Hello,

We equip proton treatment rooms and need a robotic patient couch: a six-axis positioner that sets a lying patient to the beam. We fit 20 rooms a year, one couch each.

Every room has a pit 1,524 mm deep, 1,400 mm wide and 1,000 mm out from its back wall. We floor over whatever the couch leaves open. Ten M24 anchor rods stand in that wall, in two rows 762 mm apart, each with five at 305 mm. The couch may weigh 2,100 kg.

It carries 200 kg with the centre 1,100 mm from the table's mount. The mount must reach every point from 750 to 2,100 mm round the point where the couch stands. The table's surface goes down to 920 mm for transfer and up to 1,280 mm. It turns 100° and tilts 5° each way. Speeds are 50 mm/s for height, 6°/s for turning and 2°/s for tilt. The far end must repeat within 0.5 mm, and dip no more than 8 mm against the mount under full load.

The table is 530 mm wide and at least 2,150 mm long. Our mask frames sit on two 13 mm pins, 244 mm apart, that move along it in 78 mm steps. Staff change tables without tools, and a table must stay fast when air fails.

IEC 60601-1 applies. No single failed brake, gear or belt may drop or tilt the patient, and staff must be able to free the patient without mains. Leave 120 mm for a foot under anything that moves, and nothing to trap fingers at the floor. People (800 N) will step right beside the couch.

We supply the control cabinet, 400 V three-phase at up to 7 kW, and air at 6 bar in 8 mm tube. It connects in the pit through two size 24 B sockets.

You weld and machine special equipment in small lots. Please plan without steel moulds or press dies, and for two fitters.

Regards

---

The load that sizes everything is 200 kg at 1,100 mm: 1,962 N × 1.1 m = 2,160 N·m. A 16 kg table adds about 110, so the wrist sees 2,270 N·m. With the table turned across the arm, the same moment twists the arm instead of bending it, so two tilt axes must each be able to hold all of it.

**Keeping weight off the turning joints**

An articulated industrial arm is the obvious candidate. At 2,400 mm of reach its shoulder motor would hold 1,962 N × 3.5 m = 6,870 N·m before the arm's own weight, all day, and a failed brake there drops the patient. I take one vertical slide and two links that turn about vertical axes. Only the slide lifts; the link motors merely speed up and slow down. A mast on the room's floor would block part of the circle, so the slide goes into the pit and only a round column comes through the floor.

Both links are 1,200 mm, because equal links let the wrist come in closest. Link 2 runs above link 1. The table's surface then moves from 830 to 1,430 mm, and link 1's cover stays 133 mm over the floor at the bottom.

For the lift I compare a ball screw with a rack. A screw puts every brake behind one nut. A rack takes a second pinion with its own brake, so I choose that. On one shared rack, a break in it would get past both brakes. The safety brake therefore stands 20 mm aside, and its pinion runs on a second rack that faces the first. Each pinion clears the other's rack by 10 mm. The pinions have a 50 mm radius. The 3 kW motor gives 9.5 N·m × 312 × 0.6 / 0.05 m = 36 kN, and the worm gearbox bears 1,500 / 0.05 = 30 kN, against an estimated 13 kN. The second brake holds 60 × 20 / 0.05 = 24 kN.

I estimate 14,300 N·m of tilt at the shoulder, and 13 kN of weight hangs up to 290 mm out from the rails. On blocks 605 mm apart that is (14,300 + 13,000 × 0.29) / 0.605 / 2 = 15 kN each. Strength is easy; stiffness is not, since 0.01 mm of give at a block becomes 0.06 mm at 3,500 mm. Hence preloaded size 55 roller guides.

Shoulder and elbow each get a hollow cycloidal reducer of 81:1 with its own main bearings, behind a spur pair and a planetary gearhead. The motor gives 2.4 × 1,983 × 0.76 = 3,600 N·m, well over the 2,000 I rate the shoulder at. Tooth play of 0.2 mm on the 71 mm wheel radius, divided by 81, moves the table's far end, 4,295 mm out, by 0.15 mm. Cables rise through the 66 mm bores inside fixed plastic guides and twist between clamps. The shoulder's drive hangs in the column behind a slot.

A full turn leaves no place for a fixed hard stop, so a steel cam on each reducer trips a switch. The elbow's cam also bars the folds in which the wrist's hose would touch link 1.

**A wrist with no room for motors**

A motor with gearhead is 218 mm long. Three of them at the joints would fill the space under the table. I stand them inside link 2 instead and send pitch and yaw forward through a tube and a shaft inside it. Mitre gears turn both drives sideways, and toothed belts under the two side covers carry them to the pitch axis. The price is that roll also turns the other two trains, which the controller must correct.

- Roll: 2.4 × 1,395 × 0.76 = 2,540 N·m, against an estimated 2,460 when it stops.
- Pitch: 2.4 × 1,610 × 0.71 = 2,740 N·m, against 2,390. Its reducer is rated at 2,400.
- Yaw: 2.4 × 810 × 0.69 = 1,340 N·m. At the hard stops of tilt, 12.0° combined, it needs 2,270 × sin 12.0° = 470.

These trains are long, so a motor brake alone won't do. Each axis gets a second brake at its reducer's input. Roll's holds 36 × 139.6 = 5,020 N·m, pitch's 32 × 161 = 5,150 and yaw's 18 × 81 = 1,460. Each has an encoder that shows when motor and reducer part company. All three axes also have hard stops.

**A table that comes off but never by itself**

Two spring-locked clamps, which need air to open, hold studs at the table's rear. The load tips the table about the adapter plate's front edge, so each pulls (1,962 × 0.9 + 157 × 0.495) / 0.36 / 2 = 2.6 kN, against 25 kN. A hand-turned shaft locks two more studs in front. A force sensor under the coupler plate lets the cabinet bar overloads.

The tabletop is bought: carbon skins on foam, with a stiffness of 1.9 × 10¹¹ N·mm². Taken as a beam from the last cheek screw, its end dips 1,962 × 925² × (3 × 1,720 − 925) / (6 × 1.9 × 10¹¹) = 6.2 mm.

**What twenty a year allows**

Pit frame, carriage and links are S355 plate, laser- or flame-cut and mostly welded. Welding pulls plates out of true, so the reducers' faces on them are milled afterwards, 1 mm deep. The wall plate would weigh 547 kg solid. Its 540 × 1,300 mm window saves 274 kg; without it the couch would pass 2,100 kg.

The fork's gear room is 156 × 160 mm behind a 92 mm bore, which a cutter can't open up but a sand core can. Fork, head and side covers are therefore sand castings from a foundry, the fork of ductile iron and the others of A356. The head is heat-treated to T6, because it carries the patient, and the gap between the fork's arms is drafted. The links' covers are vacuum-formed ABS halves with 25 mm edge radii and 1.1° of draft. Gear cases and the coupler's plates are milled from 6061 aluminium; shafts are turned.

At the floor, a rubber lip closes the 12 mm gap round the column's smooth sleeve. A skirt carries that face on below, so the lip never runs off it.

**Two fitters, in order**

The bed with rails and both racks goes onto the wall plate, then the carriage, lift drive and floor plate. Link 1 follows. The wrist is built aside on the bench, joined to link 2 at one milled nose plate, and lifted on with it. Link 1's covers, the coupler and the table come last. Link 2's covers slide off sideways past the hose, so that the cables can be drawn in. For service, the shoulder and elbow gear cases unscrew from the motor's side, so their drives come off with the arm in place, once the cables are drawn out. The column's sleeve opens in halves above the floor. The bracket with the pitch and yaw motors slides back for a belt change.

**Against the brief**

The wrist clamps I ask for under single failures are not yet in the model that follows; they hold up its release.

- Pit: met. The lift motor's cable reaches about 590 mm of 700 from the middle, the floor plate 869 mm of 1,000 from the wall, and the lift's gearbox, the lowest piece of the carriage, stays 27 mm off the pit's floor.
- Anchors: missed. The wall plate's ten holes fit the pattern but are threaded M24, and can't go onto standing rods. They need clearance, and room for nuts beside the base plate.
- Mass: 1,895 kg by estimate, without the clamps and larger sizes asked for below; to be weighed.
- Reach: met, 661 to 2,390 mm all round for 750 to 2,100. Closer in, to 209 mm, a 10° sector is closed.
- Height 830 to 1,430 mm, turn 120° against link 2, pitch and roll 8° each way: met, for 920 to 1,280 mm, 100° and 5°.
- Payload: not shown. At the 5° of tilt asked, my estimates leave only 10 N·m to spare at the pitch reducer and 80 at the roll motor, so both need a larger size. The clamps asked for below use up some of both. They and the larger reducer may add (15,000 − 14,300) / (9.81 × 2.4) = 30 kg at the wrist before the shoulder's main bearings pass the 15,000 N·m they are rated for, so these sums must be done again with their weights. Full load at 8° of pitch would exceed that reducer's rating. Speeds: met. At 3,000 rpm the lift runs 50 mm/s, turning at least 9°/s and tilt 11°/s, against 50, 6 and 2.
- Repeatability of 0.5 mm: not shown. One arc minute of lost motion, common in such reducers, moves the far end 4,295 × 0.00029 = 1.2 mm at the shoulder and 1,895 × 0.00029 = 0.55 mm at yaw. Shoulder, elbow and yaw need encoders on their hubs; then to be tested.
- Dip of 8 mm: to be worked out, then tested. The tabletop's bending alone gives 6.2 mm, and shear in its foam, its supports, plates and studs come on top. Its maker must confirm the stiffness, which takes about 135 GPa in 2.5 mm skins.
- Table 530 × 2,400 mm (at least 2,150), with 13 mm pins 244 mm apart in 78 mm steps: met.
- Table change and loss of air: met. Knobs turn the shaft by hand, and without air the springs hold 25 kN against 2.6.
- Single failures: missed for a few gears in the wrist. Second brakes on lift, roll, pitch and yaw cover a failed motor brake, belt or gear ahead of them, and the lift's has its own pinion and rack, but roll's spur wheel and the three wrist reducers are not doubled. The gears of shoulder and elbow carry no weight. Each wrist axis needs a spring-closed clamp straight between its reducer's housing and hub, which trips when the hub runs away and is strong enough to stop the loaded table in its fall. Their room has to be worked out, the wrist gets heavier, and how far the table tips before a clamp grips is to be tested.
- IEC 60601-1: the fork's strength is met on paper, the rest to be tested. I estimate 78 MPa at the fork's window. Sand-cast A356-T6 breaks at about 230 MPa, and 230 / 78 = 2.9, where the standard asks at least 4 of a metal that stretches less than 5%. The fork is therefore cast in ductile iron EN-GJS-400-18, with 400 / 78 = 5.1. At 2.6 times the weight it comes to about 45 kg, 28 more than in aluminium. The head stays in A356-T6: its stress, not yet worked out, must keep under 230 / 4 = 57.5 MPa, or it needs that iron too.
- Freeing the patient: a battery unit opens the lift, shoulder and elbow brakes; to be tested.
- Foot room 133 mm (at least 120), and closed floor gap: met. With stops at 20° of roll and 11° of pitch, the table's far end would sink to about 20 mm with the lift at its lowest. The hard stops therefore stand at 8° of roll and 9° of pitch, which still leaves 5° along and across the table at once, 7.1° together; the end then dips 1,895 × sin 12.0° = 394 mm and stays about 380 mm up.
- Step of 800 N: the floor plate's front edge gives an estimated 3.4 mm; to be tested.
- Supply: met. Lifting takes 13 kN × 0.05 m/s / 0.6 = 1.1 kW, the other five motors are rated at 3.75 kW together, and the brakes take about 0.22, in all 5.1 of 7 kW. Both sockets and the air inlet sit on the pit panel.
- No steel moulds or press dies: met. The castings need patterns and the links' covers need forms.
- Two fitters: to be tested on the first couch; the heavy groups need a hoist.

The weak spots are my own choices, and stay open. Shoulder and elbow have no hard stops; each needs a trailing one. Where several axes near their ends together, only the controller keeps hose and table clear of the arm; the safety board must guard this independently.

design.py (build123d, millimetres) builds the pieces and their assembly, and ends with product, the parts list, where each made piece names the folder of its shop programs. Its other words: bodies: what moves as one, the first standing still; joins: how the copies of a body hold; joints: a tree, each at 0 in the pose drawn; stops: copies that meet at the end of a range; couples: gears, screws, belts and cables; followers: pushed along until they touch; cables: drawn only; order: each copy with the way it comes from, and how far; show: about six seconds of the product at work; stands: false if it is held, hung or bolted down; mounted: what a wall, door or bench holds; yearly: how many are made in a year; spec: the ratings, loads, sizes and flows of such a product; drives: what moves each axis; tools: tool points with their payload. Part 1 of 7:

FILE: design.py
"""Six-axis robotic patient couch: a lift in a pit, two horizontal links, an in-line wrist, a dual coupler and the tabletop."""

import math
from collections import namedtuple
from functools import cache

from build123d import *


# ---- Axes and pose. Heights count from the room's floor; z = 0 is the floor of the pit.
PIT_DEPTH = 1524
LINK = 1200  # shoulder to elbow, and elbow to wrist centre
WRIST_Z = 465
SHOULDER_ANGLE, ELBOW_ANGLE = 10, 157.5
CARRIAGE_Y = -650  # the carriage's top edge
LIFT_UP, LIFT_DOWN = 590, 10  # on its buffers, link 1 is still 133 over the floor; a foot needs 120
PITCH_RANGE, ROLL_RANGE, YAW_RANGE = 8, 8, 120  # a patient is tilted by 5 along and across, 7.1 together; more would take the table's end down to the feet

# ---- Threads: pitch, clearance hole, head of a socket screw, its key, counterbore
PITCH = {3: 0.5, 4: 0.7, 5: 0.8, 6: 1, 8: 1.25, 10: 1.5, 12: 1.75, 14: 2, 16: 2, 20: 2.5, 24: 3}
CLEAR = {3: 3.4, 4: 4.5, 5: 5.5, 6: 6.6, 8: 9, 10: 11, 12: 13.5, 14: 15.5, 16: 17.5}
HEAD = {3: 5.5, 4: 7, 5: 8.5, 6: 10, 8: 13, 10: 16, 12: 18, 14: 21, 16: 24}
KEY = {3: 2.5, 4: 3, 5: 4, 6: 5, 8: 6, 10: 8, 12: 10, 14: 12, 16: 14}
SINK = {4: 8, 5: 10, 6: 11, 8: 15, 10: 18, 12: 20, 14: 24}
FINE = 1.5  # pitch of plugs, sleeves and fittings
LEAD = 0.5  # lead-in of seats and spigots
PLAY, WIDE_PLAY = 0.04, 0.16  # come off a spigot's diameter: in a bored seat, and in a milled one
TIGHT, FIRM = 0.02, 0.01  # comes off the seat of a bearing's outer ring, N7; goes onto that of its inner ring, k5
SNUG = 0.01  # comes off the seats in the thick steel cartridges, M7
DOWEL_D, DOWEL_L = 8, 20  # clocks a hub or a plate
DOWEL_SLOT = (9, 8.02, 11)  # length, width and depth; it points at the pilot or the other dowel, so that their distance may stray
EDGE_BREAK, CORNER_R = 0.4, 5  # on the cut edges and the bare corners of plates that a hand meets
FIT_UP = 0.2  # room round a plate that is welded in
TUBE_PLAY, TUBE_LAND = 3, 20  # room round the column, whose tube is bought to 0.75 % of its diameter; four lands, dressed to the tube, centre it
SPOT = 1  # a reducer's face and the nose's seat are milled this deep after welding

# ---- Pit frame: x across the wall, y up it, z out of it
WALL_W, WALL_T, WALL_WINDOW = 914, 50, (540, 1300)
ANCHOR_X, LEVEL_X, ANCHOR_PITCH, ANCHOR_L = 381, 320, 305, 520
FRAME_L = 1490
BASE_W, BASE_T, BASE_WINDOW = 730, 20, (320, 1300)
WEB_X, WEB_H, WEB_T = 190, 182, 20
BED_W, BED_T, SEAT_DEPTH = 510, 25, 2
BASE_Z = WALL_T + BASE_T
BED_Z = BASE_Z + WEB_H
RAIL_Z = BED_Z + BED_T - SEAT_DEPTH
RAIL_X, RAIL_W, RAIL_H, RAIL_PITCH, RAIL_HOLES = 228.5, 53, 48, 120, 13  # roller rail, size 55
BLOCK_H, BLOCK_W, BLOCK_L, BLOCK_HOLES, BLOCK_FLANGE, BLOCK_YS = 70, 140, 184, (116, 95), 20, (-115, -720)
RACK_MODULE, RACK_TEETH, RACK_W, RACK_H, LIFT_TEETH = 5, 64, 50, 50, 20
RACK_PITCH, LIFT_R = math.pi * RACK_MODULE, RACK_MODULE * LIFT_TEETH / 2
RACK_SCREW_X, RACK_SCREW_PITCH, RACK_DOWEL_Y, RACK_DOWEL = -78, 125, 478, (10, 70)
STOP_X, STOP_Y, STOP_W, STOP_H, STOP_L = 305, -420, 40, 90, 175
LUG_L, LUG_W, LUG_T, LUG_Z, BUFFER_D, BUFFER_H = 135, 70, 30, 208, 50, 30
SWITCH_LEAD, SWITCH_SIZE, SWITCH_HOLES = 5, (26, 60, 22), 40  # the stop block trips a switch this far before it meets a buffer
PANEL_X, PANEL_Y, PANEL_W, PANEL_L, PANEL_FOOT, PANEL_T, PANEL_BEND = -412, -330, 88, 380, 80, 8, 20  # connector panel
SOCKET_ZS, SOCKET_CUT, SOCKET_HOLES, AIR_Z, AIR_HOLE = (115, 265), (35, 112), (32, 130), 358, 16.5  # size 24 B heavy-duty sockets
GLAND_SIZE, EARTH_LUG = (58, 147, 20), (11, 2, 26, 6.8)  # size 24 B cable entry; palm, its thickness, length and tube of a ring terminal
REAR_BOX_H, PANEL_EARTH_X = 50, 37  # closes a socket's back and carries its cable gland
FLOOR_PLATE_W, FLOOR_FRONT, FLOOR_PLATE_T, FLOOR_HOLE_R, FLOOR_SCREW_ZS, FLOOR_SINK = 640, 280, 15, 212, (110, 210), 18  # under the floor's covering
WIPER_R, WIPER_T, WIPER_NOTCH, WIPER_RING_T, WIPER_PCD = 236, 1.5, 10, 3, 448
RELEASE_AT, RELEASE_SIZE, RELEASE_FOOT, RELEASE_HOLES, RELEASE_GLAND = (412, -305), (84, 210, 150), (250, 3), (50, 230), 22  # the battery unit that opens the brakes
WEB_HOLE, WEB_HOLE_Y, WEB_HOLE_Z = 30, -610, 115  # for its cable

# ---- Carriage and column: x across, y up from the carriage's top edge, z out from its back
PLATE_W, PLATE_L, PLATE_T, PAD_DEPTH = 652, 836, 25, 1
COLUMN_OUT = 245
BOX_W, BOX_OUT, BOX_H, SIDE_T, SHELF_T = 500, 450, 235, 20, 25
SIDE_FOOT, SIDE_KNEE, SIDE_LONG = 150, 584, 815
FOOT_W, FOOT_T, FOOT_HOLES, FOOT_GLAND_X, SIDE_GLAND_Y = 380, 5, 330, -100, -345  # closes the column; where the cables enter
TUBE_D, TUBE_T, SLOT_W, SLOT_L, SLOT_R, SLOT_TOP = 368, 12, 160, 440, 50, 30
SLEEVE_D, SLEEVE_T, SLEEVE_TOP, SLEEVE_BOTTOM, SEAM_ANGLE, SEAM_GAP = 400, 1.5, 140, 2 - LIFT_UP, 283, 1  # on the upper buffers, all of it is over the floor
COLLAR_D, COLLAR_T, COLLAR_Z, COLLAR_SCREW_Z = 396.6, 25, SLEEVE_BOTTOM - 11, 18
SLIT_Z, SLIT_W, SLIT_ANGLES = 118, 2, (-20, 88.5)  # runs from the sleeve's seam, just under link 1
SKIRT_ZS, SKIRT_SCREW_Z = (CARRIAGE_Y + 10, SLEEVE_BOTTOM - 0.5), 5.5  # on the upper buffers it still reaches 30 under the wiper
GEARBOX_Y, GEARBOX_PILOT, GEARBOX_HOLES = -614, 120, [(x, y) for x in (-128, 128) for y in (125, -198)]
WORM_DROP, WORM_OUT, WORM_END, ANGLE_X, ANGLE_UP, ANGLE_HOLES = 123, 120, 349, 66, 169, 124
BRAKE_X, BRAKE_Y, BRAKE_D, BRAKE_PCD = 20, GEARBOX_Y + 17 * RACK_PITCH, 212, 188  # stands aside, so that its pinion has a rack of its own
LIFT_SHAFT, LIFT_SHOULDER, LIFT_SEAT, LIFT_KEY, LIFT_HUB, LIFT_FACE = 50, 15, 57, 50, (76, 28), 46
WORM_RATIO, ANGLE_RATIO, BRAKE_RATIO = 52, 6, 20
BRAKE_BODY, BRAKE_ZS = 166, (20, 140, 206, 232)  # where the safety brake's flange, gearbox, brake and encoder end

# ---- Bought drives
Reducer = namedtuple("Reducer", "flange t pcd n m body height hub hub_pcd hub_n hub_m through spigot deep pilot reach ratio race race_w race_z")
SHOULDER_UNIT = Reducer(347, 25, 320, 16, 12, 290, 90, 240, 200, 12, 16, False, 180, 12, 100, 22, 81, 278, 22, 5)
ELBOW_UNIT = Reducer(250, 20, 228, 16, 10, 210, 90, 166, 132, 12, 12, False, 180, 12, 100, 22, 81, 200, 20, 5)
ROLL_UNIT = Reducer(240, 22, 220, 24, 8, 200, 65, 160, 132, 12, 10, True, 180, 12, 100, 87, 57, 186, 15, 5)
PITCH_UNIT = Reducer(196, 12, 179, 24, 8, 160, 70, 128, 100, 12, 12, True, 0, 0, 60, 2, 161, 150, 13, 5)
YAW_UNIT = Reducer(190, 14, 173, 12, 8, 154, 37, 120, 92, 8, 10, False, 150, 40, 60, 102, 81, 142, 13, -32)
PILOT_H, CABLE_BORE, WHEEL_BORE, WHEEL_PCD = 4, 66, 76, 94
Servo = namedtuple("Servo", "side flange stator brake length pilot shaft out pcd m rotor")
ARM_SERVO = Servo(80, 8, 92, 124, 148, 70, 19, 30, 90, 5, 40)
LIFT_SERVO = Servo(152, 16, 195, 260, 300, 130, 28, 58, 175, 10, 80)
WINDING_HEX = (19, 25)  # on the lift motor's rear shaft end
GEARHEAD_D, GEARHEAD_L, GEARHEAD_PILOT, GEARHEAD_PCD, GEARHEAD_RATIO = 80, 70, 60, 70, 10
RUN, SEAL, MOTOR_PILOT_H = 0.05, 6, 2.5  # room round what turns in a bought unit; section of its lip seal
SHAFT_D, SHOULDER_D, GEARHEAD_SHOULDER, HUB_SEAT = 20, 26, 6, 26

# ---- Spur stage of shoulder, elbow and roll
MODULE, WHEEL_TEETH, PINION_TEETH, WHEEL_W, BACKLASH = 2, 71, 29, 20, 0.1
CENTRES = MODULE * (WHEEL_TEETH + PINION_TEETH) / 2
PINION_L, PINION_HUB, PINION_HUB_L, PINION_RECESS = 35, 34, 12, 27
MOUNT_T = 20  # the plates that carry a reducer
CASE_R, CASE_NOSE_R, CASE_H, CASE_POCKET, CASE_SCREW_R, CASE_SCREWS = 116, 50, 42, 28, 103, (45, 90, 135, 180, 225, 270, 315)
CASE_ROOM, CASE_SPIGOT, CASE_SPIGOT_END, GEARHEAD_HOLE = (81, 43), 5, 42, 44
GUIDE_D, GUIDE_BORE, GUIDE_FLANGE, GUIDE_T, GUIDE_PCD = 62, 54, 88, 6, 75
CASE_SEAL = (40, 62, 7)  # DIN 3760; closes the roll's case round the pitch tube

# ---- Ends of the turning axes
LONG_SCREWS = {SHOULDER_UNIT: (4, 5), ELBOW_UNIT: (7, 8), YAW_UNIT: (2, 3, 4)}  # the flange screws that carry a cam or a stop
Cam = namedtuple("Cam", "width angle height seat spot")
CAMS = {SHOULDER_UNIT: Cam(26, 30, 35, 10, 36), ELBOW_UNIT: Cam(16, 42, 40, 30, 18)}  # steel segments that pass 3 from the switches on link 1
HOSE_FOLD = 191  # at this angle of the elbow the hose's loop hangs over the middle of link 1
SHOULDER_SWITCH_R, ELBOW_SWITCH_R, LEAD_HOLE, LEAD_HOLE_X = 160, 118, 8, 50
ROLL_STOP, ROLL_LOBE, ROLL_LOBE_H, LOBE_ROOM = (110, 150, 30), 18, 16, 0.5  # a ring on the roll hub, whose two lobes run in the adapter ring
PITCH_DOG_R, PITCH_DOG_ANGLE, PITCH_DOG_SUNK, PITCH_DOG_H, PITCH_DOG_SEAT = (68, 94), 40, 14, 28, 16  # a steel segment, let into the head, that runs in a window of the fork
PITCH_OVERRUN = 1  # degrees from the end of the range to the stop
YAW_STOP_ANGLE, YAW_STOP_T, DOG_R, DOG_W, DOG_SCREW_PITCH = 105, 10, (97, 122), 60, 36  # a segment on the yaw reducer, and a dog under the coupler plate

# ---- Link covers: two formed halves each, with a tape over the seam
Cover = namedtuple("Cover", "r0 r1 length z0 z1 nose")
COVER_1, COVER_2 = Cover(290, 150, LINK, 143, 325, 0), Cover(205, 175, 730, 336, 641, 35)
COVER_WALL, COVER_EDGE, COVER_DRAFT, COVER_GAP = 3.6, 25, 1.1, 0.25
HOSE_SLOT, LEAD_SLOT = 48, 16  # let the cover slide off past the hose and the brakes' leads
TAPE_W, TAPE_T, STANDOFF_Y, STANDOFF_H, COVER_SINK = 50, 0.4, 14, 10, 9
COVER_1_SCREWS, COVER_2_SCREWS = ((-215, 250, 640), (-215, 250, 640, 1020)), ((165, 405, 640), (165, 405, 640))  # above and below
SHOULDER_OPENING, ELBOW_OPENING, ELBOW_FLANGE_OPENING, WRIST_OPENING = 360, 250, 256, 244

# ---- Link frames
L1_R0, L1_R1, L1_Z0, L1_Z1, L1_DECK_T, L1_WALL_T = 272, 137, 157, 311, 12, 10
L1_WALL_H = L1_Z1 - L1_Z0 - MOUNT_T - L1_DECK_T
L1_RIB_XS, L1_RING_D, L1_RING_ANGLE, L1_SEAT_T, L1_WINDOWS, CABLE_WINDOW = (640, 1040), 290, 320, 25, ((440, 260, 220), (830, 260, 150)), (110, 70)
GRIP_SIZE, GRIP_Z, GRIP_HOLES, L1_GRIP_XS, L2_GRIP_X = (20, 80, 72), 49, 50, (280, 675), 145  # cable clamps; between them the cables twist
HATCH_D, HATCH_T, HATCH_PCD, HATCH_OPENING = 340, 2, 320, 250
L2_R0, L2_R1, L2_END, L2_Z0, L2_Z1, L2_WALL_T = 180, 160, 695, 350, 627, 8
L2_WALL_H = L2_Z1 - L2_Z0 - MOUNT_T - L2_WALL_T
L2_WINDOWS = ((285, 190, 200), (522, 185, 200))
NOSE_BAR, NOSE_W, NOSE_Z0, NOSE_NOTCH, ROOF_BACK = (98, 36, 30), 312, 346, (46, 140), 2  # the notch in the floor takes the roll's gear case
NOSE_BAR_XS, NOSE_BAR_SCREWS, NOSE_LOW_SCREWS = (-103, 103), (-29, 29), (-132, -90, 90, 132)  # the roll brake passes between the two bars
BOARD_X, BOARD_SIZE, BOARD_HOLES, BOARD_T = 262, (92, 132), (80, 120), 1.6
SUPPLY_PLUG, TRUNK_PLUG, LEAD_PLUG, RESOLVER_PLUGS = (-30, 38), (-30, 0), (0, 45), {"elbow": (0, -54), "pitch": (30, -42), "yaw": (30, 0), "roll": (30, 40)}
SCREEN_PLUG, SWITCH_PLUG, BRAKE_PLUGS = (-30, -36), (30, -22), {"roll": (0, 8), "pitch": (0, -12), "yaw": (0, -32)}

# ---- Cables: diameter, place in the glands, and place in the joints' bores and clamps
Lane = namedtuple("Lane", "d gland bore", defaults=[None])
LANES = {
    "lift": Lane(14, (0, 45)), "lift resolver": Lane(7, (8, 30)), "shoulder": Lane(9, (-8, 30)), "shoulder resolver": Lane(7, (8, 15)), "safety brake": Lane(7, (8, -45)),
    "elbow": Lane(9, (-8, 15), (-6, 0)), "roll": Lane(9, (8, 0), (-6, -12)), "pitch": Lane(9, (-8, 0), (-6, 12)), "yaw": Lane(9, (8, -15), (6, 0)),
    "trunk": Lane(11, (-8, -15), (6, -12)), "supply": Lane(9, (8, -30), (0, 22)), "air": Lane(8, (-8, -30), (6, 12)), "earth": Lane(4.5, (-8, -45), (0, -22)),
    "lift encoder": Lane(6, (0, -52)), "upper switch": Lane(5, (0, 7.5)), "lower switch": Lane(5, (0, -7.5)), "shoulder switch": Lane(5, None, (16, 0)), "elbow switch": Lane(5, None, (-16, 0)),
}

# ---- Wrist: x along link 2 from the wrist centre, y across, z up
RING_FACE, RING_L, RING_SPIGOT, RING_BORE, PLUG_X = -420, 65, 4, 160, -455
ROOT_X = RING_FACE + ROLL_UNIT.height
FORK_ROWS = [(ROOT_X, 100, 100, 2), (-325, 101, 101, 2), (-295, 108, 102, 2.3), (-265, 118, 102, 2.8), (-235, 123, 101, 3.2), (-205, 124, 100, 3.4), (-170, 124, 98, 3.4), (-125, 124, 95, 3.4)]
APEX_X = -208  # where the bevel gears of the root meet
ARM_R, FAR_R, NEAR_Y, FAR_Y, GAP_Y, GAP_X, ARM_BLEND = 88, 116, 128, 140, 100, -132, 12
CHAMBER, CHAMBER_X, ROOT_BORE, WELL_D = (156, 160), (-318, -152), 92, 124
FILLER_X, FILLER_Z, GAUGE_LUG = -215, 105, (32, 114, 56, 24, 104)
DIMPLE_X, DIMPLE_R, DIMPLE_D, DIMPLE_DEPTH, DIMPLE_PITCH, DIMPLE_COUNT = -335, 101, 6, 2, 12, 9  # a row round the near side of the fork's root
HOLLOW_AT, HOLLOW_R = (-146, 74, 78), 22  # cast into the fork's shoulder behind the head
CAP_H, CAP_WALL, CAP_EDGE, CAP_RIM, CAP_SEAT, NEAR_PLUG, CAP_PITCH, PLUG_SEAT = 34, 6, 16, 20, 26, (-58, 0), 65, 26
FAR_PLUG, CAP_DOWELS, LEAD_CLIP_AT, LEAD_CLIP = (-82, -58), [(-32, -102), (-32, 102)], (-110, 68), (10, 2, 10)  # on the far cap; the clip's width, its foot and its reach
PANELS_X, PANEL_PITCH, PANEL_SIZE = -160, 34, (31, 76, 1.5)  # four sunk panels in the near cap
HEAD_R, HEAD_OVAL, HEAD_Y, HEAD_BLEND, NECK_R, NECK_Z = 124, 160, 98, 60, 108, 138
NECK_RIB, NECK_RIB_Z, NECK_HOLE_ANGLES, NECK_HOLE_Z = (101, 66, 8), 30, (70, 110), 120  # the rib's front, side and corner; spare M8 threads for a cable holder
HEAD_ROOM_R, HEAD_ROOM_Y, HEAD_ROOM_TOP, HEAD_POCKET, HEAD_THROAT = 96, (-30, 60), 76, 168, 84
THROAT_Z, THROAT_NOTCH, HEAD_PORT_AT, HEAD_PORT_SPOT = 62, 22, (107, -48, 88), 15  # the throat takes the yaw brake, and notch and port its lead
CARTRIDGE_D, CARTRIDGE_BORE, CARTRIDGE_FLANGE, CARTRIDGE_PCD, CARTRIDGE_Z = 60, 36, 90, 75, (60, 98, 120)  # from the gears' apex
FAR_SHIFT = FAR_Y - NEAR_Y
BEVEL_SHAFT, BEVEL_BACK, BEVEL_SEAT = 15, 36, 18
SMALL_BEVEL, LARGE_BEVEL = (2.5, 20, 9), (3, 28, 13)  # module, teeth, face
SUPPORT, SUPPORT_Y, SUPPORT_BORE, TUBE_BEARING, SHAFT_BEARING = (90, 115, 13), 106, 106, (30, 55, 13), (20, 42, 12)
SUPPORT_PLAY = 0.3  # the support bearing finds its own place in the fork, and is set there in retaining compound
BELT_PITCH, BELT_W, PULLEY_TEETH, PULLEY_HUB, PULLEY_FACE, PULLEY_RIM = 8, 20, 28, 7, 22, 1.5  # HTD 8M
BELT_BACK, BELT_LAND, BELT_TOOTH = 1.55, 0.69, ((0.95, 3.15), (1.75, 2.6), (2.35, 1.55), (2.9, 0))  # from the pitch line
IDLER_X, IDLER_LIFT, IDLER_TRAVEL = -124, 9, 14  # an idler as large as the pulleys lifts one span from inside; its travel takes up 2.5 of belt
IDLER_SLIDE, IDLER_SLIDE_YS, IDLER_GROOVE, IDLER_SCREW_Y, IDLER_SCREW_PITCH = (36, 6), (-73, 12), 7, -48, 16
DRIVE_TUBE, DRIVE_TUBE_Z, DRIVER_Z, TUBE_PULLEY_Z = (30, 16), (38.6, 378), (43, 72), (341, 373)  # behind the apex
TUBE_WAIST, TUBE_WAIST_Z, SLIP = 35, (DRIVER_Z[1] + TUBE_BEARING[2], 290), 0.03  # the shoulders between its bearings; what comes off its ends
BUSH_D, BUSH_L, CLIP_WIDTH, CLIP_FLOOR = 17, 12, 1.6, 28.6  # seats of the bushes and of DIN 471 circlips
CORE_END, CORE_COLLAR, COUPLING_Z = 402, (18, 1.5), (379.1, 429)  # the coupling is clamped against a 0.1 feeler at the bush; 3 of room before the gearhead's shoulder take up the stack
CARRIER_FLANGE, CARRIER_RING, CARRIER_RING_ROOM = 5, (92, 2.5), 2  # an O-ring, squeezed by a fifth
BRACKET_DEPTHS, BRACKET_WEB, BRACKET_HALF, BRACKET_W = (89, 141), 12, 147, 124  # faces of the pitch and yaw gearheads
BRACKET_SIDE, BRACKET_BAY, POST_D, POST_PILOT_H = 168, (57, 88), 18, 2.5  # the bays take the roll and pitch drives
MOTOR_SLIDE, MOTOR_SLIDE_HOLES, MOTOR_SLIDE_TRAVEL, SLIDE_WASHER = (94, 122), (64, 106), 5, (6.4, 12, 1.6)  # the pitch drive slides to tension its belt
PITCH_BRAKE, PITCH_BRAKE_PCD, PITCH_BRAKE_SPOT, PITCH_BRAKE_BORE, PITCH_BRAKE_PILOT = (148, 64), 132, 1.5, 30, 60  # on the far cap
ROLL_BRAKE, ROLL_ENCODER, ROLL_BRAKE_ANGLE = (100, 72), (60, 20), 90  # has a pinion of its own on the roll reducer's wheel
YAW_BRAKE, YAW_ENCODER, YAW_BRAKE_PCD, YAW_BRAKE_PILOT, YAW_BRAKE_KEY_Z = (80, 35), (52, 19), 70, (44, 2), 17  # on the yaw reducer's input, inside the head
BRAKE_ROOM, PITCH_HUB_SINK = 0.5, 10  # round a brake's rotor; for the heads of the pitch hub's screws
HOSE_D, HOSE_AT, BRAKE_LEADS_AT, GUIDE_AT, GUIDE_RING = 26, (-128, -70), [(-108, -80), (-100, -91)], (86, 0), (19, 26)

# ---- Coupler and table: x across the table, y along it, z up from the wrist centre
SENSOR_D, SENSOR_H, SENSOR_PCD = 170, 37, 145
FLANGE_Z = NECK_Z + YAW_UNIT.height
COUPLER_Z = FLANGE_Z + SENSOR_H
COUPLER_W, COUPLER_T, COUPLER_R, COUPLER_POCKET = 430, 20, 35, 12
ADAPTER_SIZE, ADAPTER_T = (380, 400), 25
ADAPTER_Z = COUPLER_Z + COUPLER_T
COUPLER_AT, COUPLER_PCD, STUD_D, STUD_L, STUD_NECK = [(-150, -160), (150, -160)], 72, 24, 72, 14
COUPLER_PILOT, STUD_PILOT, STUD_PLAY, STUD_LAND, STUD_RELIEF = (40, 4), (16, 3), 0.08, 24, 0.6  # only a short land of the stud fits its coupler
LOCK_X, LOCK_Y, LOCK_Z, LOCK_D, LOCK_PLAY, LOCK_L, LOCK_BLOCK = 165, 160, 178, 20, 0.08, 470, (44, 76, 76)
NECK_ROOM = 0.3  # round the lock shaft in a stud's neck; plate, block and stud together stray by 0.15
LOCK_STUD_Y = LOCK_Y - (LOCK_D + STUD_NECK) / 2 - NECK_ROOM
LOCK_RANGE, LOCK_PIN, LOCK_PIN_OUT, LOCK_STOP_Z = 180, (6, 30), 21, 17  # a cross pin meets a stop pin at shut and at open
DETENT_X, DETENT_HOLE, DETENT_GAP, PLUNGER = 10, 2.5, 0.25, (6, 14, 3.5, 1)  # thread, length, ball and stroke
KNOB_D, KNOB_T, KNOB_EDGE, KNOB_HUB, KNOB_HUB_L = 55, 20, 7, 34, 32
VALVE_AT, JUNCTION_AT, SPLITTER_AT, PENDANT_AT, HOSE_END_AT = [(14, -170), (46, -170)], (-32, -165), (-203, -192), (-224, -30), (-50, 195)
BRANCH_AT, FITTING_L, PORT_ANGLE = (92, -40), 19, 225  # the air's way to the valves
HOSE_END_H, STOP_BUTTON_AT, STOP_BOX = 36, (191, 20), (48, 60, 48)
CHEEK_X, CHEEK_T, CHEEK_H, CHEEK_TOP, CHEEK_FOOT, CHEEK_LIP = 132.5, 35, 68, (-495, 520), (-190, 195), (12, 50)
CHEEK_SCREW_YS, LIP_SCREW_Y, CROSS_Y, CROSS_H, CROSS_T, CROSS_SCREWS = (-110, 90, 175), -470, -20, 65, 25, 32
TABLE_Z = ADAPTER_Z + ADAPTER_T + CHEEK_H
TABLE_W, TABLE_Y, TABLE_R, TABLE_T, TABLE_BEVEL = 530, (-505, 1895), 65, 50, 40
NOTCH_Y, NOTCH_PITCH, NOTCHES, NOTCH_D = -392, 78, 29, 14
INSERT_DEPTH, PAYLOAD, PAYLOAD_Y = 31, 200, 1100  # potted steel M10 inserts; the centre of a patient whose head lies at the index bars
BAR_NOTCHES, BAR_SIZE, BAR_PIN_X, THUMB_D, THUMB_L = (23, 28), (552, 25, 8), 122, 28, 16
BAR_POST, POST_SPIGOT, CLAMP_Z, CLAMP_H = (NOTCH_D - 0.4, 27), (9, 2), 22, 10  # the post drops into any notch, and a cone on it is drawn up against the table's bevel
END_RING = (44, 35, 2)


# ---- Shared features
def facing(origin, z, x):
    return Location(Plane(origin, x_dir=x, z_dir=z))


FLIP = Rot(180, 0, 0)
UP, DOWN = (Align.CENTER, Align.CENTER, Align.MIN), (Align.CENTER, Align.CENTER, Align.MAX)


def polar(r, angle):
    return r * math.cos(math.radians(angle)), r * math.sin(math.radians(angle))


def ring_of(pcd, n, start=None):
    """A bolt circle; it starts half a step off the x axis."""
    return [polar(pcd / 2, (180 / n if start is None else start) + 360 * k / n) for k in range(n)]


def corners(w, h, x=0, y=0):
    return [(x + i * w / 2, y + j * h / 2) for i in (-1, 1) for j in (-1, 1)]


def row(pitch, n):
    return [pitch * (k - (n - 1) / 2) for k in range(n)]


def on(spots, z=0, turn=Location()):
    return [Pos(x, y, z) * turn for x, y in spots]


def half_section(*points):
    """Half the section of a round piece: corners (radius, z), with a third number where one is chamfered."""
    outline = []
    for before, (r, z, *edge), after in zip(points[-1:] + points[:-1], points, points[1:] + points[:1]):
        corner = Vector(r, 0, z)
        outline += [corner + (Vector(p[0], 0, p[1]) - corner).normalized() * edge[0] for p in (before, after)] if edge else [corner]
    return Face(Wire.make_polygon(outline))


def cut_round(places, *points):
    """Cuts a round hole, given by its wall from the mouth down, at each place."""
    with Locations(*places):
        add(Solid.revolve(half_section((0, points[0][1]), *points, *([(0, points[-1][1])] if points[-1][0] else [])), 360, Axis.Z), mode=Mode.SUBTRACT)


def drill(places, d, depth):
    cut_round(places, (d / 2, 0), (d / 2, -depth))


def seat(places, d, depth):
    cut_round(places, (d / 2 + LEAD, 0), (d / 2, -LEAD), (d / 2, -depth))


def tap(places, d, depth, pitch=None):
    """A blind thread; the tap drill goes three pitches deeper."""
    pitch = pitch or PITCH[d]
    core, floor = (d - pitch) / 2, depth + 3 * pitch
    cut_round(places, (d / 2, 0), (d / 2, -depth), (core, -depth), (core, -floor), (0, -floor - core * math.tan(math.radians(20))))


def counterbore(places, m, deep, through):
    cut_round(places, (SINK[m] / 2, 0), (SINK[m] / 2, -deep), (CLEAR[m] / 2, -deep), (CLEAR[m] / 2, -through))


def dowel_hole(places, through=None, spare=3):
    """Reamed; a blind one is drilled deeper by spare."""
    r, depth = DOWEL_D / 2, DOWEL_L / 2 + 1
    cut_round(places, (r, 0), *([(r, -through)] if through else [(r, -depth), (r - 0.1, -depth), (r - 0.1, -depth - spare), (0, -depth - spare - (r - 0.1) * math.tan(math.radians(20)))]))


def dowel_slot(at):
    """Lies along the place's x: the dowel in it only clocks."""
    length, width, depth = DOWEL_SLOT
    extrude(slot_face(length, width).moved(at), amount=-depth, mode=Mode.SUBTRACT)


def break_edges(plate, milled=(0, 0), axis=Axis.Z):
    """Round both faces of a plate, before its screw holes go in. Where seats are milled out over the lower or upper face's edge, the break reaches under them."""
    for side, depth in zip((0, -1), milled):
        chamfer(plate.edges().group_by(axis)[side], depth + EDGE_BREAK)


def hub_dowel(u):
    return Pos(u.hub_pcd / 2, 0, 0)


def disc(d, z0, z1, mode=Mode.ADD, at=(0, 0)):
    with Locations((*at, min(z0, z1))):
        Cylinder(d / 2, abs(z1 - z0), align=UP, mode=mode)


def block(xs, ys, zs, mode=Mode.ADD):
    with Locations((sum(xs) / 2, sum(ys) / 2, sum(zs) / 2)):
        Box(abs(xs[1] - xs[0]), abs(ys[1] - ys[0]), abs(zs[1] - zs[0]), mode=mode)


def hexagon(flats, z0, z1, mode=Mode.ADD):
    with BuildSketch(Plane.XY.offset(z0), mode=Mode.PRIVATE) as outline:
        RegularPolygon(flats / 2, 6, major_radius=False)
    extrude(outline.sketch, amount=z1 - z0, mode=mode)


def lean(r0, r1, length):
    return math.degrees(math.asin((r0 - r1) / length))


def pear(r0, r1, length, x=0):
    """Two circles on the x axis and their tangents."""
    a = 90 - lean(r0, r1, length)
    with BuildSketch() as outline:
        with BuildLine():
            first = CenterArc((x, 0), r0, a, 360 - 2 * a)
            second = CenterArc((x + length, 0), r1, -a, 2 * a)
            Line(first @ 1, second @ 0)
            Line(second @ 1, first @ 0)
        make_face()
    return outline.sketch


def key_sizes(d):
    """DIN 6885: width, depth in the shaft, depth in the hub."""
    return next(sizes for most, sizes in ((17, (5, 3, 2.3)), (22, (6, 3.5, 2.8)), (30, (8, 4, 3.3)), (38, (10, 5, 3.3)), (44, (12, 5, 3.3)), (50, (14, 5.5, 3.8))) if d <= most)


def keyway(d, z0, z1):
    width, _, hub = key_sizes(d)
    block((0, d / 2 + hub), (-width / 2, width / 2), (z0, z1), Mode.SUBTRACT)


def key_seat(d, z, length, mode=Mode.SUBTRACT):
    """The closed keyway of a shaft, toward +x; added, it is the key that a bought shaft comes with."""
    width, shaft, hub = key_sizes(d)
    extrude(slot_face(length, width).moved(facing((d / 2 - shaft, 0, z), (1, 0, 0), (0, 0, 1))), amount=shaft + hub - 0.3, mode=mode)


def slot_face(length, width):
    with BuildSketch() as outline:
        SlotOverall(length, width)
    return outline.sketch


def arc_slot(r, middle, swing, d, room):
    """The way of a pin of diameter d that swings to either side on the radius r: it has room at its flanks, and meets both ends."""
    end = swing - math.degrees(room / r)
    with BuildSketch() as outline:
        SlotArc(Edge.make_circle(r, start_angle=middle - end, end_angle=middle + end), d + 2 * room)
    return outline.sketch


def sector(r0, r1, angle, corner, middle=0):
    """A piece of a ring, with radial ends and round corners."""
    with BuildSketch() as outline:
        Circle(r1)
        Circle(r0, mode=Mode.SUBTRACT)
        Polygon((0, 0), polar(2 * r1, middle - angle / 2), polar(2 * r1, middle + angle / 2), align=None, mode=Mode.INTERSECT)
        fillet(outline.vertices(), corner)
    return outline.sketch


def flank(module, teeth, backlash):
    """One side of a 20 degree involute tooth from root to tip, as (radius, angle from the tooth's middle)."""
    r = module * teeth / 2
    base, root, tip = r * math.cos(math.radians(20)), r - 1.25 * module, r + module
    involute = lambda q: math.tan(math.acos(min(1, base / q))) - math.acos(min(1, base / q))
    half = lambda q: math.degrees((math.pi * module / 2 - backlash) / 2 / r + involute(r) - involute(q))
    foot = root + 0.3 * module
    return [(root, half(foot) + math.degrees(0.2 * module / root))] + [(q, half(q)) for q in (foot, (foot + tip) / 2, tip)]


def gear_outline(module, teeth, backlash):
    side, edges = flank(module, teeth, backlash), []
    for k in range(teeth):
        rise, fall = [[polar(q, 360 * k / teeth + way * a) for q, a in side] for way in (-1, 1)]
        edges += [Edge.make_line(*rise[:2]), Edge.make_three_point_arc(*rise[1:]), Edge.make_three_point_arc(rise[3], polar(side[3][0], 360 * k / teeth), fall[3]),
                  Edge.make_three_point_arc(*fall[:0:-1]), Edge.make_line(fall[1], fall[0]), Edge.make_line(fall[0], polar(side[0][0], 360 * (k + 1) / teeth - side[0][1]))]
    return Face(Wire(edges))


# ---- Pit frame
ANCHORS = [(x, y) for x in (-ANCHOR_X, ANCHOR_X) for y in row(ANCHOR_PITCH, 5)]
LEVELLERS = [(x, y) for x in (-LEVEL_X, LEVEL_X) for y in row(ANCHOR_PITCH, 5)]
FRAME_Y = -PIT_DEPTH / 2
RAIL_SCREWS = [(x, y) for x in (-RAIL_X, RAIL_X) for y in row(RAIL_PITCH, RAIL_HOLES)]
RACK_Y = CARRIAGE_Y + GEARBOX_Y + 28 * RACK_PITCH  # the rack's middle, in a gap between its teeth
RACK_X = (-LIFT_R + RACK_MODULE - RACK_W, -LIFT_R + RACK_MODULE)
RACK_SCREWS = [(RACK_SCREW_X, y) for y in row(RACK_SCREW_PITCH, 8)]
RACK_DOWELS = [(RACK_SCREW_X, y) for y in (-RACK_DOWEL_Y, RACK_DOWEL_Y)]
PANEL_SCREWS = [(x, PANEL_FOOT - 20) for x in (-25, 25)]
PANEL_SPOTS = [(PANEL_X + x, PANEL_Y - FRAME_Y + y) for x, y in PANEL_SCREWS]
BED_RACK_SCREWS, BED_RACK_DOWELS = [[(at, y + RACK_Y - FRAME_Y) for x, y in spots for at in (x, BRAKE_X - x)] for spots in (RACK_SCREWS, RACK_DOWELS)]  # of both racks
BED_SEATS = ((RAIL_X - RAIL_W / 2, BED_W), (-BED_W, RAIL_W / 2 - RAIL_X), (RACK_X[0], RACK_X[1] + 4), (BRAKE_X - RACK_X[1] - 4, BRAKE_X - RACK_X[0]))  # each has a shoulder
BED_CLAMPS = [(x, y) for x in (-140, 140) for y in row(640, 3)]  # clamp the plate for milling
SWITCH_YS = [CARRIAGE_Y + STOP_Y + end * (travel + STOP_H / 2 - SWITCH_LEAD) for end, travel in ((1, LIFT_UP), (-1, LIFT_DOWN))]
SWITCH_PLACES = [facing((BED_W / 2, y - FRAME_Y, SWITCH_SIZE[2] / 2), (1, 0, 0), (0, 1, 0)) for y in SWITCH_YS]
SWITCH_SCREWS = [at * Pos(x, 0, 0) for at in SWITCH_PLACES for x in row(SWITCH_HOLES, 2)]
WEB_SCREWS = [facing((z - BASE_Z, FRAME_L / 2, WEB_T / 2), (0, 1, 0), (1, 0, 0)) for z in FLOOR_SCREW_ZS]
BUFFER_PLACE = Pos(STOP_X - WEB_X - WEB_T / 2, 0, 0)
AXIS_OUT = RAIL_Z + BLOCK_H - PAD_DEPTH + COLUMN_OUT  # from the wall to the column's axis
FLOOR_SCREWS = [(x, AXIS_OUT - z) for x in (-WEB_X, WEB_X) for z in FLOOR_SCREW_ZS]
WIPER_SCREWS = ring_of(WIPER_PCD, 12)
RELEASE_SPOTS = corners(*RELEASE_HOLES, RELEASE_AT[0], RELEASE_AT[1] - FRAME_Y)


@cache
def make_wall_plate():
    with BuildPart() as plate:
        with BuildSketch():
            RectangleRounded(WALL_W, PIT_DEPTH, CORNER_R)
            RectangleRounded(*WALL_WINDOW, 60, mode=Mode.SUBTRACT)
        extrude(amount=WALL_T)
        break_edges(plate)
        drill(on(ANCHORS, WALL_T), 24, WALL_T)
        drill(on(LEVELLERS, WALL_T), 20, WALL_T)
        tap(on(PANEL_SPOTS, WALL_T), 8, 18)
        tap(on(RELEASE_SPOTS, WALL_T), 6, 16)
    return plate.part


@cache
def make_base_plate():
    with BuildPart() as plate:
        with BuildSketch():
            RectangleRounded(BASE_W, FRAME_L, CORNER_R)
            RectangleRounded(*BASE_WINDOW, 60, mode=Mode.SUBTRACT)
        extrude(amount=BASE_T)
        break_edges(plate)
        drill(on(LEVELLERS, BASE_T), 30, BASE_T)  # M30 x 1.5
    return plate.part


@cache
def make_web():
    """x runs out from the base plate, y up."""
    with BuildPart() as web:
        block((0, WEB_H), (-FRAME_L / 2, FRAME_L / 2), (0, WEB_T))
        drill([Pos(WEB_HOLE_Z - BASE_Z, WEB_HOLE_Y - FRAME_Y, WEB_T)], WEB_HOLE, WEB_T)
        break_edges(web)
        tap(WEB_SCREWS, 8, 18)
    return web.part


@cache
def make_bed():
    with BuildPart() as bed:
        with BuildSketch():
            RectangleRounded(BED_W, FRAME_L, CORNER_R)
        extrude(amount=BED_T)
        break_edges(bed, milled=(0, SEAT_DEPTH))
        for xs in BED_SEATS:
            block(xs, (-FRAME_L, FRAME_L), (BED_T - SEAT_DEPTH, BED_T), Mode.SUBTRACT)
        drill(on(RAIL_SCREWS, BED_T), 14, BED_T)
        drill(on(BED_RACK_SCREWS, BED_T), 12, BED_T)
        drill(on(BED_RACK_DOWELS, BED_T), RACK_DOWEL[0], BED_T)
        drill(on(BED_CLAMPS, BED_T), CLEAR[8], BED_T)
        tap(SWITCH_SCREWS, 4, 11)
    return bed.part


@cache
def make_buffer_lug():
    with BuildPart() as lug:
        block((0, LUG_L), (-LUG_W / 2, LUG_W / 2), (-LUG_T, 0))
        drill([BUFFER_PLACE], 10, LUG_T)
    return lug.part


def socket_mount(at, t, d=4):
    """Cut-out and screw holes of a socket or a cable entry."""
    with Locations(at):
        Box(*SOCKET_CUT, t, align=DOWN, mode=Mode.SUBTRACT)
    drill(socket_screws(at), d, t) if t < SIDE_T else tap(socket_screws(at), 4, 10)


def socket_screws(at, z=0):
    return [at * spot for spot in on(corners(*SOCKET_HOLES), z)]


@cache
def make_connector_panel():
    """An angle: its foot lies on the wall plate, and its leg carries the sockets."""
    with BuildPart() as panel:
        with BuildSketch(Plane.YZ) as side:
            Polygon((0, 0), (PANEL_FOOT, 0), (PANEL_FOOT, PANEL_T), (PANEL_T, PANEL_T), (PANEL_T, PANEL_L), (0, PANEL_L), align=None)
            fillet(side.vertices().sort_by_distance((PANEL_T, PANEL_T, 0))[0], PANEL_BEND)
            fillet(side.vertices().sort_by_distance((0, 0, 0))[0], PANEL_BEND + PANEL_T)
        extrude(amount=PANEL_W / 2, both=True)
        break_edges(panel, axis=Axis.X)
        drill(on(PANEL_SCREWS, PANEL_T), CLEAR[8], PANEL_T)
        for at in SOCKET_PLACES:
            socket_mount(at, PANEL_T, CLEAR[4])
        drill([AIR_PLACE], AIR_HOLE, PANEL_T)
        drill([PANEL_EARTH], 6, PANEL_T)
    return panel.part


*SOCKET_PLACES, AIR_PLACE = [facing((0, PANEL_T, z), (0, 1, 0), (1, 0, 0)) for z in (*SOCKET_ZS, AIR_Z)]
PANEL_EARTH = facing((PANEL_EARTH_X, 0, sum(SOCKET_ZS) / 2), (0, -1, 0), (0, 0, -1))


@cache
def make_floor_plate():
    """Lies on bed and webs, under 2 of floor covering; y points to the wall. A step of 800 N on its front edge bends it by 3.4, at 38 MPa."""
    with BuildPart() as plate:
        with BuildSketch():
            with Locations((0, -FLOOR_FRONT)):
                RectangleRounded(FLOOR_PLATE_W, FLOOR_FRONT + AXIS_OUT - WALL_T - 4, 20, align=(Align.CENTER, Align.MIN))
            Circle(FLOOR_HOLE_R, mode=Mode.SUBTRACT)
        extrude(amount=FLOOR_PLATE_T)
        break_edges(plate)
        cut_round(on(FLOOR_SCREWS, FLOOR_PLATE_T), (FLOOR_SINK / 2, 0), (CLEAR[8] / 2, (CLEAR[8] - FLOOR_SINK) / 2), (CLEAR[8] / 2, -FLOOR_PLATE_T))
        tap(on(WIPER_SCREWS, 0, FLIP), 4, 9)
    return plate.part


@cache
def make_wiper_ring():
    """Clamps the wiper under the floor plate."""
    with BuildPart() as ring:
        disc(2 * WIPER_R, 0, WIPER_RING_T)
        disc(2 * FLOOR_HOLE_R, 0, WIPER_RING_T, Mode.SUBTRACT)
        break_edges(ring)
        drill(on(WIPER_SCREWS, WIPER_RING_T), CLEAR[4], WIPER_RING_T)
    return ring.part


@cache
def make_wiper():
    """Its thin lip stands 12.5 free and folds the way the sleeve goes, so it presses with under 30 N in all."""
    with BuildPart() as wiper:
        disc(2 * WIPER_R, 0, WIPER_T)
        disc(SLEEVE_D - 1, 0, WIPER_T, Mode.SUBTRACT)
        drill(on(WIPER_SCREWS, WIPER_T), CLEAR[4], WIPER_T)
        drill(on([polar(SLEEVE_D / 2 - 1, turn + a - 90) for turn in SLEEVE_TURNS for a in SLEEVE_SCREW_ANGLES], WIPER_T), WIPER_NOTCH, WIPER_T)  # lets the sleeve's screws by
    return wiper.part


# ---- Carriage and column
BLOCKS = [(x, y) for x in (-RAIL_X, RAIL_X) for y in BLOCK_YS]
BLOCK_SCREWS = [spot for x, y in BLOCKS for spot in corners(*BLOCK_HOLES, x, y)]
BLOCK_PADS = [(xs, ys) for xs in ((RAIL_X - BLOCK_W / 2, PLATE_W), (-PLATE_W, BLOCK_W / 2 - RAIL_X)) for ys in ((BLOCK_YS[0] - BLOCK_L / 2 - 10, PLATE_L), (-2 * PLATE_L, BLOCK_YS[1] + BLOCK_L / 2 + 10))]
STOP_SCREWS = [(0, y) for y in row(50, 2)]
BRAKE_SCREWS = ring_of(BRAKE_PCD, 6, 0)
SHOULDER_Z = L1_Z0 + SPOT - SHOULDER_UNIT.height
HEAD_Z = SHOULDER_Z + SPOT
TUBE_L = HEAD_Z - MOUNT_T - CARRIAGE_Y + BOX_H
SLEEVE_SCREW_ANGLES, SLEEVE_ANGLE = (-80, 80), 180 - math.degrees(2 * SEAM_GAP / SLEEVE_D)
SLEEVE_TURNS = (SEAM_ANGLE - 180, SEAM_ANGLE)  # from the slot to the middle of each half of the sleeve
SIDE_GLAND = Pos(COLUMN_OUT - PLATE_T, SIDE_GLAND_Y, 0) * Rot(0, 0, 90)
LONG_GLAND, SHORT_GLAND, FOOT_GLAND = SIDE_GLAND * Pos(0, 0, SIDE_T), SIDE_GLAND * Rot(0, 180, 0), Pos(FOOT_GLAND_X, 0, -FOOT_T) * Rot(0, 180, 0)
FOOT_SCREWS = corners(FOOT_HOLES, FOOT_HOLES)
CARRIAGE_EARTH = facing((COLUMN_OUT - 100, SIDE_GLAND_Y - 75, 0), (0, 0, -1), (0, 1, 0))
HEAD_CLAMPS = [polar(187, a) for a in (45, 90, 135, 225, 270, 315)]  # clamp the plate for milling
CASE_SPOTS = [polar(CASE_SCREW_R, a) for a in CASE_SCREWS]


def radial(r, angle, z):
    return Rot(0, 0, angle) * facing((r, 0, z), (1, 0, 0), (0, 0, 1))


def sleeve_threads(z):
    return [radial(COLLAR_D / 2, turn + a, z) for turn in SLEEVE_TURNS for a in SLEEVE_SCREW_ANGLES]


@cache
def make_carriage_plate():
    with BuildPart() as plate:
        with BuildSketch():
            RectangleRounded(PLATE_W, PLATE_L, CORNER_R, align=(Align.CENTER, Align.MAX))
        extrude(amount=PLATE_T)
        break_edges(plate, milled=(PAD_DEPTH, 0))
        with BuildSketch():
            for (x0, x1), (y0, y1) in BLOCK_PADS:
                with Locations(((x0 + x1) / 2, (y0 + y1) / 2)):
                    RectangleRounded(x1 - x0, y1 - y0, 4.5)
        extrude(amount=PAD_DEPTH, mode=Mode.SUBTRACT)
        drill(on([(way * STOP_X, STOP_Y + y) for way in (-1, 1) for _, y in STOP_SCREWS], PLATE_T), CLEAR[12], PLATE_T)
        seat(on([(0, GEARBOX_Y), (BRAKE_X, BRAKE_Y)], PLATE_T), GEARBOX_PILOT, PLATE_T)
        drill(on(BLOCK_SCREWS + [(BRAKE_X + x, BRAKE_Y + y) for x, y in BRAKE_SCREWS], PLATE_T), 12, PLATE_T)
        drill(on([(x, GEARBOX_Y + y) for x, y in GEARBOX_HOLES], PLATE_T), 16, PLATE_T)
    return plate.part


def carriage_side(length, gland, earths=()):
    """x runs out from the carriage plate, y up."""
    with BuildPart() as side:
        with BuildSketch():
            Polygon((0, -length), *dict.fromkeys([(SIDE_FOOT, -length), (SIDE_FOOT, -SIDE_KNEE)]), (BOX_OUT, -BOX_H), (BOX_OUT, 0), (0, 0), align=None)
        extrude(amount=SIDE_T)
        break_edges(side)
        socket_mount(gland, SIDE_T)
        if earths:
            tap(earths, 6, 12)
    return side.part


@cache
def make_long_side():
    return carriage_side(SIDE_LONG, LONG_GLAND, [CARRIAGE_EARTH])


@cache
def make_short_side():
    return carriage_side(SIDE_KNEE, SHORT_GLAND)


def column_hole():
    with BuildSketch() as outline:
        Circle((TUBE_D + TUBE_PLAY) / 2)
        with PolarLocations(0, 2, 45, 180):
            Rectangle(2 * TUBE_D, TUBE_LAND, mode=Mode.SUBTRACT)
        Circle((TUBE_D + FIT_UP) / 2)
    return outline.sketch


@cache
def make_shelf():
    """The origin lies on the column's axis; y points to the wall."""
    with BuildPart() as shelf:
        block((-BOX_W / 2, BOX_W / 2), (COLUMN_OUT - PLATE_T - BOX_OUT, COLUMN_OUT - PLATE_T), (0, SHELF_T))
        break_edges(shelf)
        extrude(column_hole(), amount=SHELF_T, mode=Mode.SUBTRACT)
        tap(on(FOOT_SCREWS, 0, FLIP), 6, 14)
    return shelf.part


@cache
def make_column_foot():
    """Closes the column from below, and takes the weight of the cables that hang in it."""
    with BuildPart() as foot:
        with BuildSketch():
            RectangleRounded(FOOT_W, FOOT_W, 25)
        extrude(amount=-FOOT_T)
        break_edges(foot)
        socket_mount(FOOT_GLAND, FOOT_T)
        drill(on(FOOT_SCREWS), CLEAR[6], FOOT_T)
    return foot.part


@cache
def make_column():
    """The slot, toward +x, opens onto the shoulder drive."""
    with BuildPart() as column:
        disc(TUBE_D, 0, TUBE_L)
        disc(TUBE_D - 2 * TUBE_T, 0, TUBE_L, Mode.SUBTRACT)
        with BuildSketch(Plane.YZ):
            with Locations((0, TUBE_L - SLOT_TOP - SLOT_L / 2)):
                RectangleRounded(SLOT_W, SLOT_L, SLOT_R)
        extrude(amount=TUBE_D, mode=Mode.SUBTRACT)
    return column.part


@cache
def make_collar():
    with BuildPart() as collar:
        disc(COLLAR_D, 0, COLLAR_T)
        extrude(column_hole(), amount=COLLAR_T, mode=Mode.SUBTRACT)
        drill(sleeve_threads(COLLAR_SCREW_Z) + sleeve_threads(SKIRT_SCREW_Z), 4, COLLAR_T)
    return collar.part

def spot_face(at, d, pilot, clamps, t):
    """The true face and the pilot on which a reducer lies, with the holes that clamp the plate while they are milled."""
    drill([at], d + 2, SPOT)
    seat([at * SUNK], pilot, t)
    drill([at * spot for spot in on(clamps)], CLEAR[8], t)


SUNK = Pos(0, 0, -SPOT)


def reducer_mount(unit, clamps):
    """Face, seat and screw holes for a swing reducer, and for its gear case on the plate's other side."""
    spot_face(Pos(), unit.flange, unit.spigot, clamps, MOUNT_T)
    drill(on(ring_of(unit.pcd, unit.n)), unit.m, MOUNT_T)
    drill(on(CASE_SPOTS), 6, MOUNT_T)


@cache
def make_column_head():
    with BuildPart() as head:
        disc(COLLAR_D, -MOUNT_T, 0)
        reducer_mount(SHOULDER_UNIT, HEAD_CLAMPS)
        tap(sleeve_threads(-MOUNT_T / 2), 4, 11)
    return head.part


SLEEVE_SCREW_ZS = (COLLAR_Z + COLLAR_SCREW_Z - SLEEVE_BOTTOM, HEAD_Z - MOUNT_T / 2 - SLEEVE_BOTTOM)
SLEEVE_SCREWS = [radial(SLEEVE_D / 2, a, z) for z in SLEEVE_SCREW_ZS for a in SLEEVE_SCREW_ANGLES]
SKIRT_HOLE_Z = COLLAR_Z + SKIRT_SCREW_Z - SKIRT_ZS[0]
SKIRT_SCREWS = [radial(SLEEVE_D / 2, a, SKIRT_HOLE_Z) for a in SLEEVE_SCREW_ANGLES]


@cache
def make_sleeve():
    """One half, so that at the top of the stroke it comes off sideways and bares the shoulder's motor."""
    slit = band(SLEEVE_D / 2 + 1, SLEEVE_T + 2, SLIT_W, SLIT_ANGLES[1] - SLIT_ANGLES[0])
    with BuildPart() as sleeve:
        add(band(SLEEVE_D / 2, SLEEVE_T, SLEEVE_TOP - SLEEVE_BOTTOM, SLEEVE_ANGLE))
        drill(SLEEVE_SCREWS, CLEAR[4], 2 * SLEEVE_T)
        with Locations(Pos(0, 0, SLIT_Z - SLIT_W / 2 - SLEEVE_BOTTOM) * Rot(0, 0, sum(SLIT_ANGLES) / 2)):
            add(slit, mode=Mode.SUBTRACT)
    return sleeve.part


@cache
def make_skirt():
    """One half. It carries the sleeve's face on below the collar, so that the wiper never leaves it."""
    with BuildPart() as skirt:
        add(band(SLEEVE_D / 2, SLEEVE_T, SKIRT_ZS[1] - SKIRT_ZS[0], SLEEVE_ANGLE))
        drill(SKIRT_SCREWS, CLEAR[4], 2 * SLEEVE_T)
    return skirt.part


@cache
def make_stop_block():
    with BuildPart() as stop:
        Box(STOP_W, STOP_H, STOP_L, align=DOWN)
        tap(on(STOP_SCREWS), 12, 24)
    return stop.part


# ---- Spur stage, shared by shoulder, elbow and roll
WHEEL_SCREWS = ring_of(WHEEL_PCD, 6)
GEARHEAD_SCREWS = ring_of(GEARHEAD_PCD, 4)
GUIDE_SCREWS = ring_of(GUIDE_PCD, 3)
GUIDE_L = CASE_H + MOUNT_T - SPOT + SHOULDER_UNIT.height + PILOT_H


@cache
def make_wheel():
    with BuildPart() as wheel:
        extrude(gear_outline(MODULE, WHEEL_TEETH, BACKLASH), amount=WHEEL_W, dir=(0, 0, -1))
        seat([Pos()], WHEEL_BORE, WHEEL_W)
        counterbore(on(WHEEL_SCREWS, -WHEEL_W, FLIP), 6, 7, WHEEL_W)
    return wheel.part


@cache
def make_pinion():
    with BuildPart() as pinion:
        extrude(gear_outline(MODULE, PINION_TEETH, BACKLASH).moved(Pos(0, 0, PINION_HUB_L)), amount=PINION_L - PINION_HUB_L, dir=(0, 0, 1))
        disc(PINION_HUB, 0, PINION_HUB_L)
        seat([FLIP], SHAFT_D, HUB_SEAT)
        drill([Pos(0, 0, PINION_L)], PINION_RECESS, PINION_L - HUB_SEAT)
        keyway(SHAFT_D, 0, HUB_SEAT)
    return pinion.part


def gearhead_mount(at, web):
    """Pilot, shaft hole and screws of a gearhead whose face lies on at; the web lies in front of it."""
    seat([at * FLIP], GEARHEAD_PILOT, 4)
    drill([at * FLIP], GEARHEAD_HOLE, web)
    counterbore([at * spot for spot in on(GEARHEAD_SCREWS, web)], 6, web - 6, web)


@cache
def make_gear_case():
    with BuildPart() as case:
        extrude(pear(CASE_R, CASE_NOSE_R, CENTRES), amount=-CASE_H)
        revolve(half_section((0, 0), ((SHOULDER_UNIT.spigot - WIDE_PLAY) / 2, 0), ((SHOULDER_UNIT.spigot - WIDE_PLAY) / 2, CASE_SPIGOT, LEAD), (0, CASE_SPIGOT)), Axis.Z)
        with BuildSketch(Plane.XY.offset(-CASE_POCKET)):
            add(pear(*CASE_ROOM, CENTRES))
        extrude(amount=CASE_H, mode=Mode.SUBTRACT)
        block((CASE_SPIGOT_END, CASE_R), (-CASE_R, CASE_R), (0, CASE_SPIGOT), Mode.SUBTRACT)  # the spigot ends square where the pocket leaves it
        gearhead_mount(Pos(CENTRES, 0, -CASE_H), CASE_H - CASE_POCKET)
        seat([Pos(0, 0, -CASE_H) * FLIP], GUIDE_D, CASE_H)
        counterbore(on(CASE_SPOTS, -CASE_H, FLIP), 6, 7, CASE_H)
        tap(on(GUIDE_SCREWS, -CASE_H, FLIP), 4, 8)
    return case.part


ROLL_LOBES = (0, ROLL_BRAKE_ANGLE)
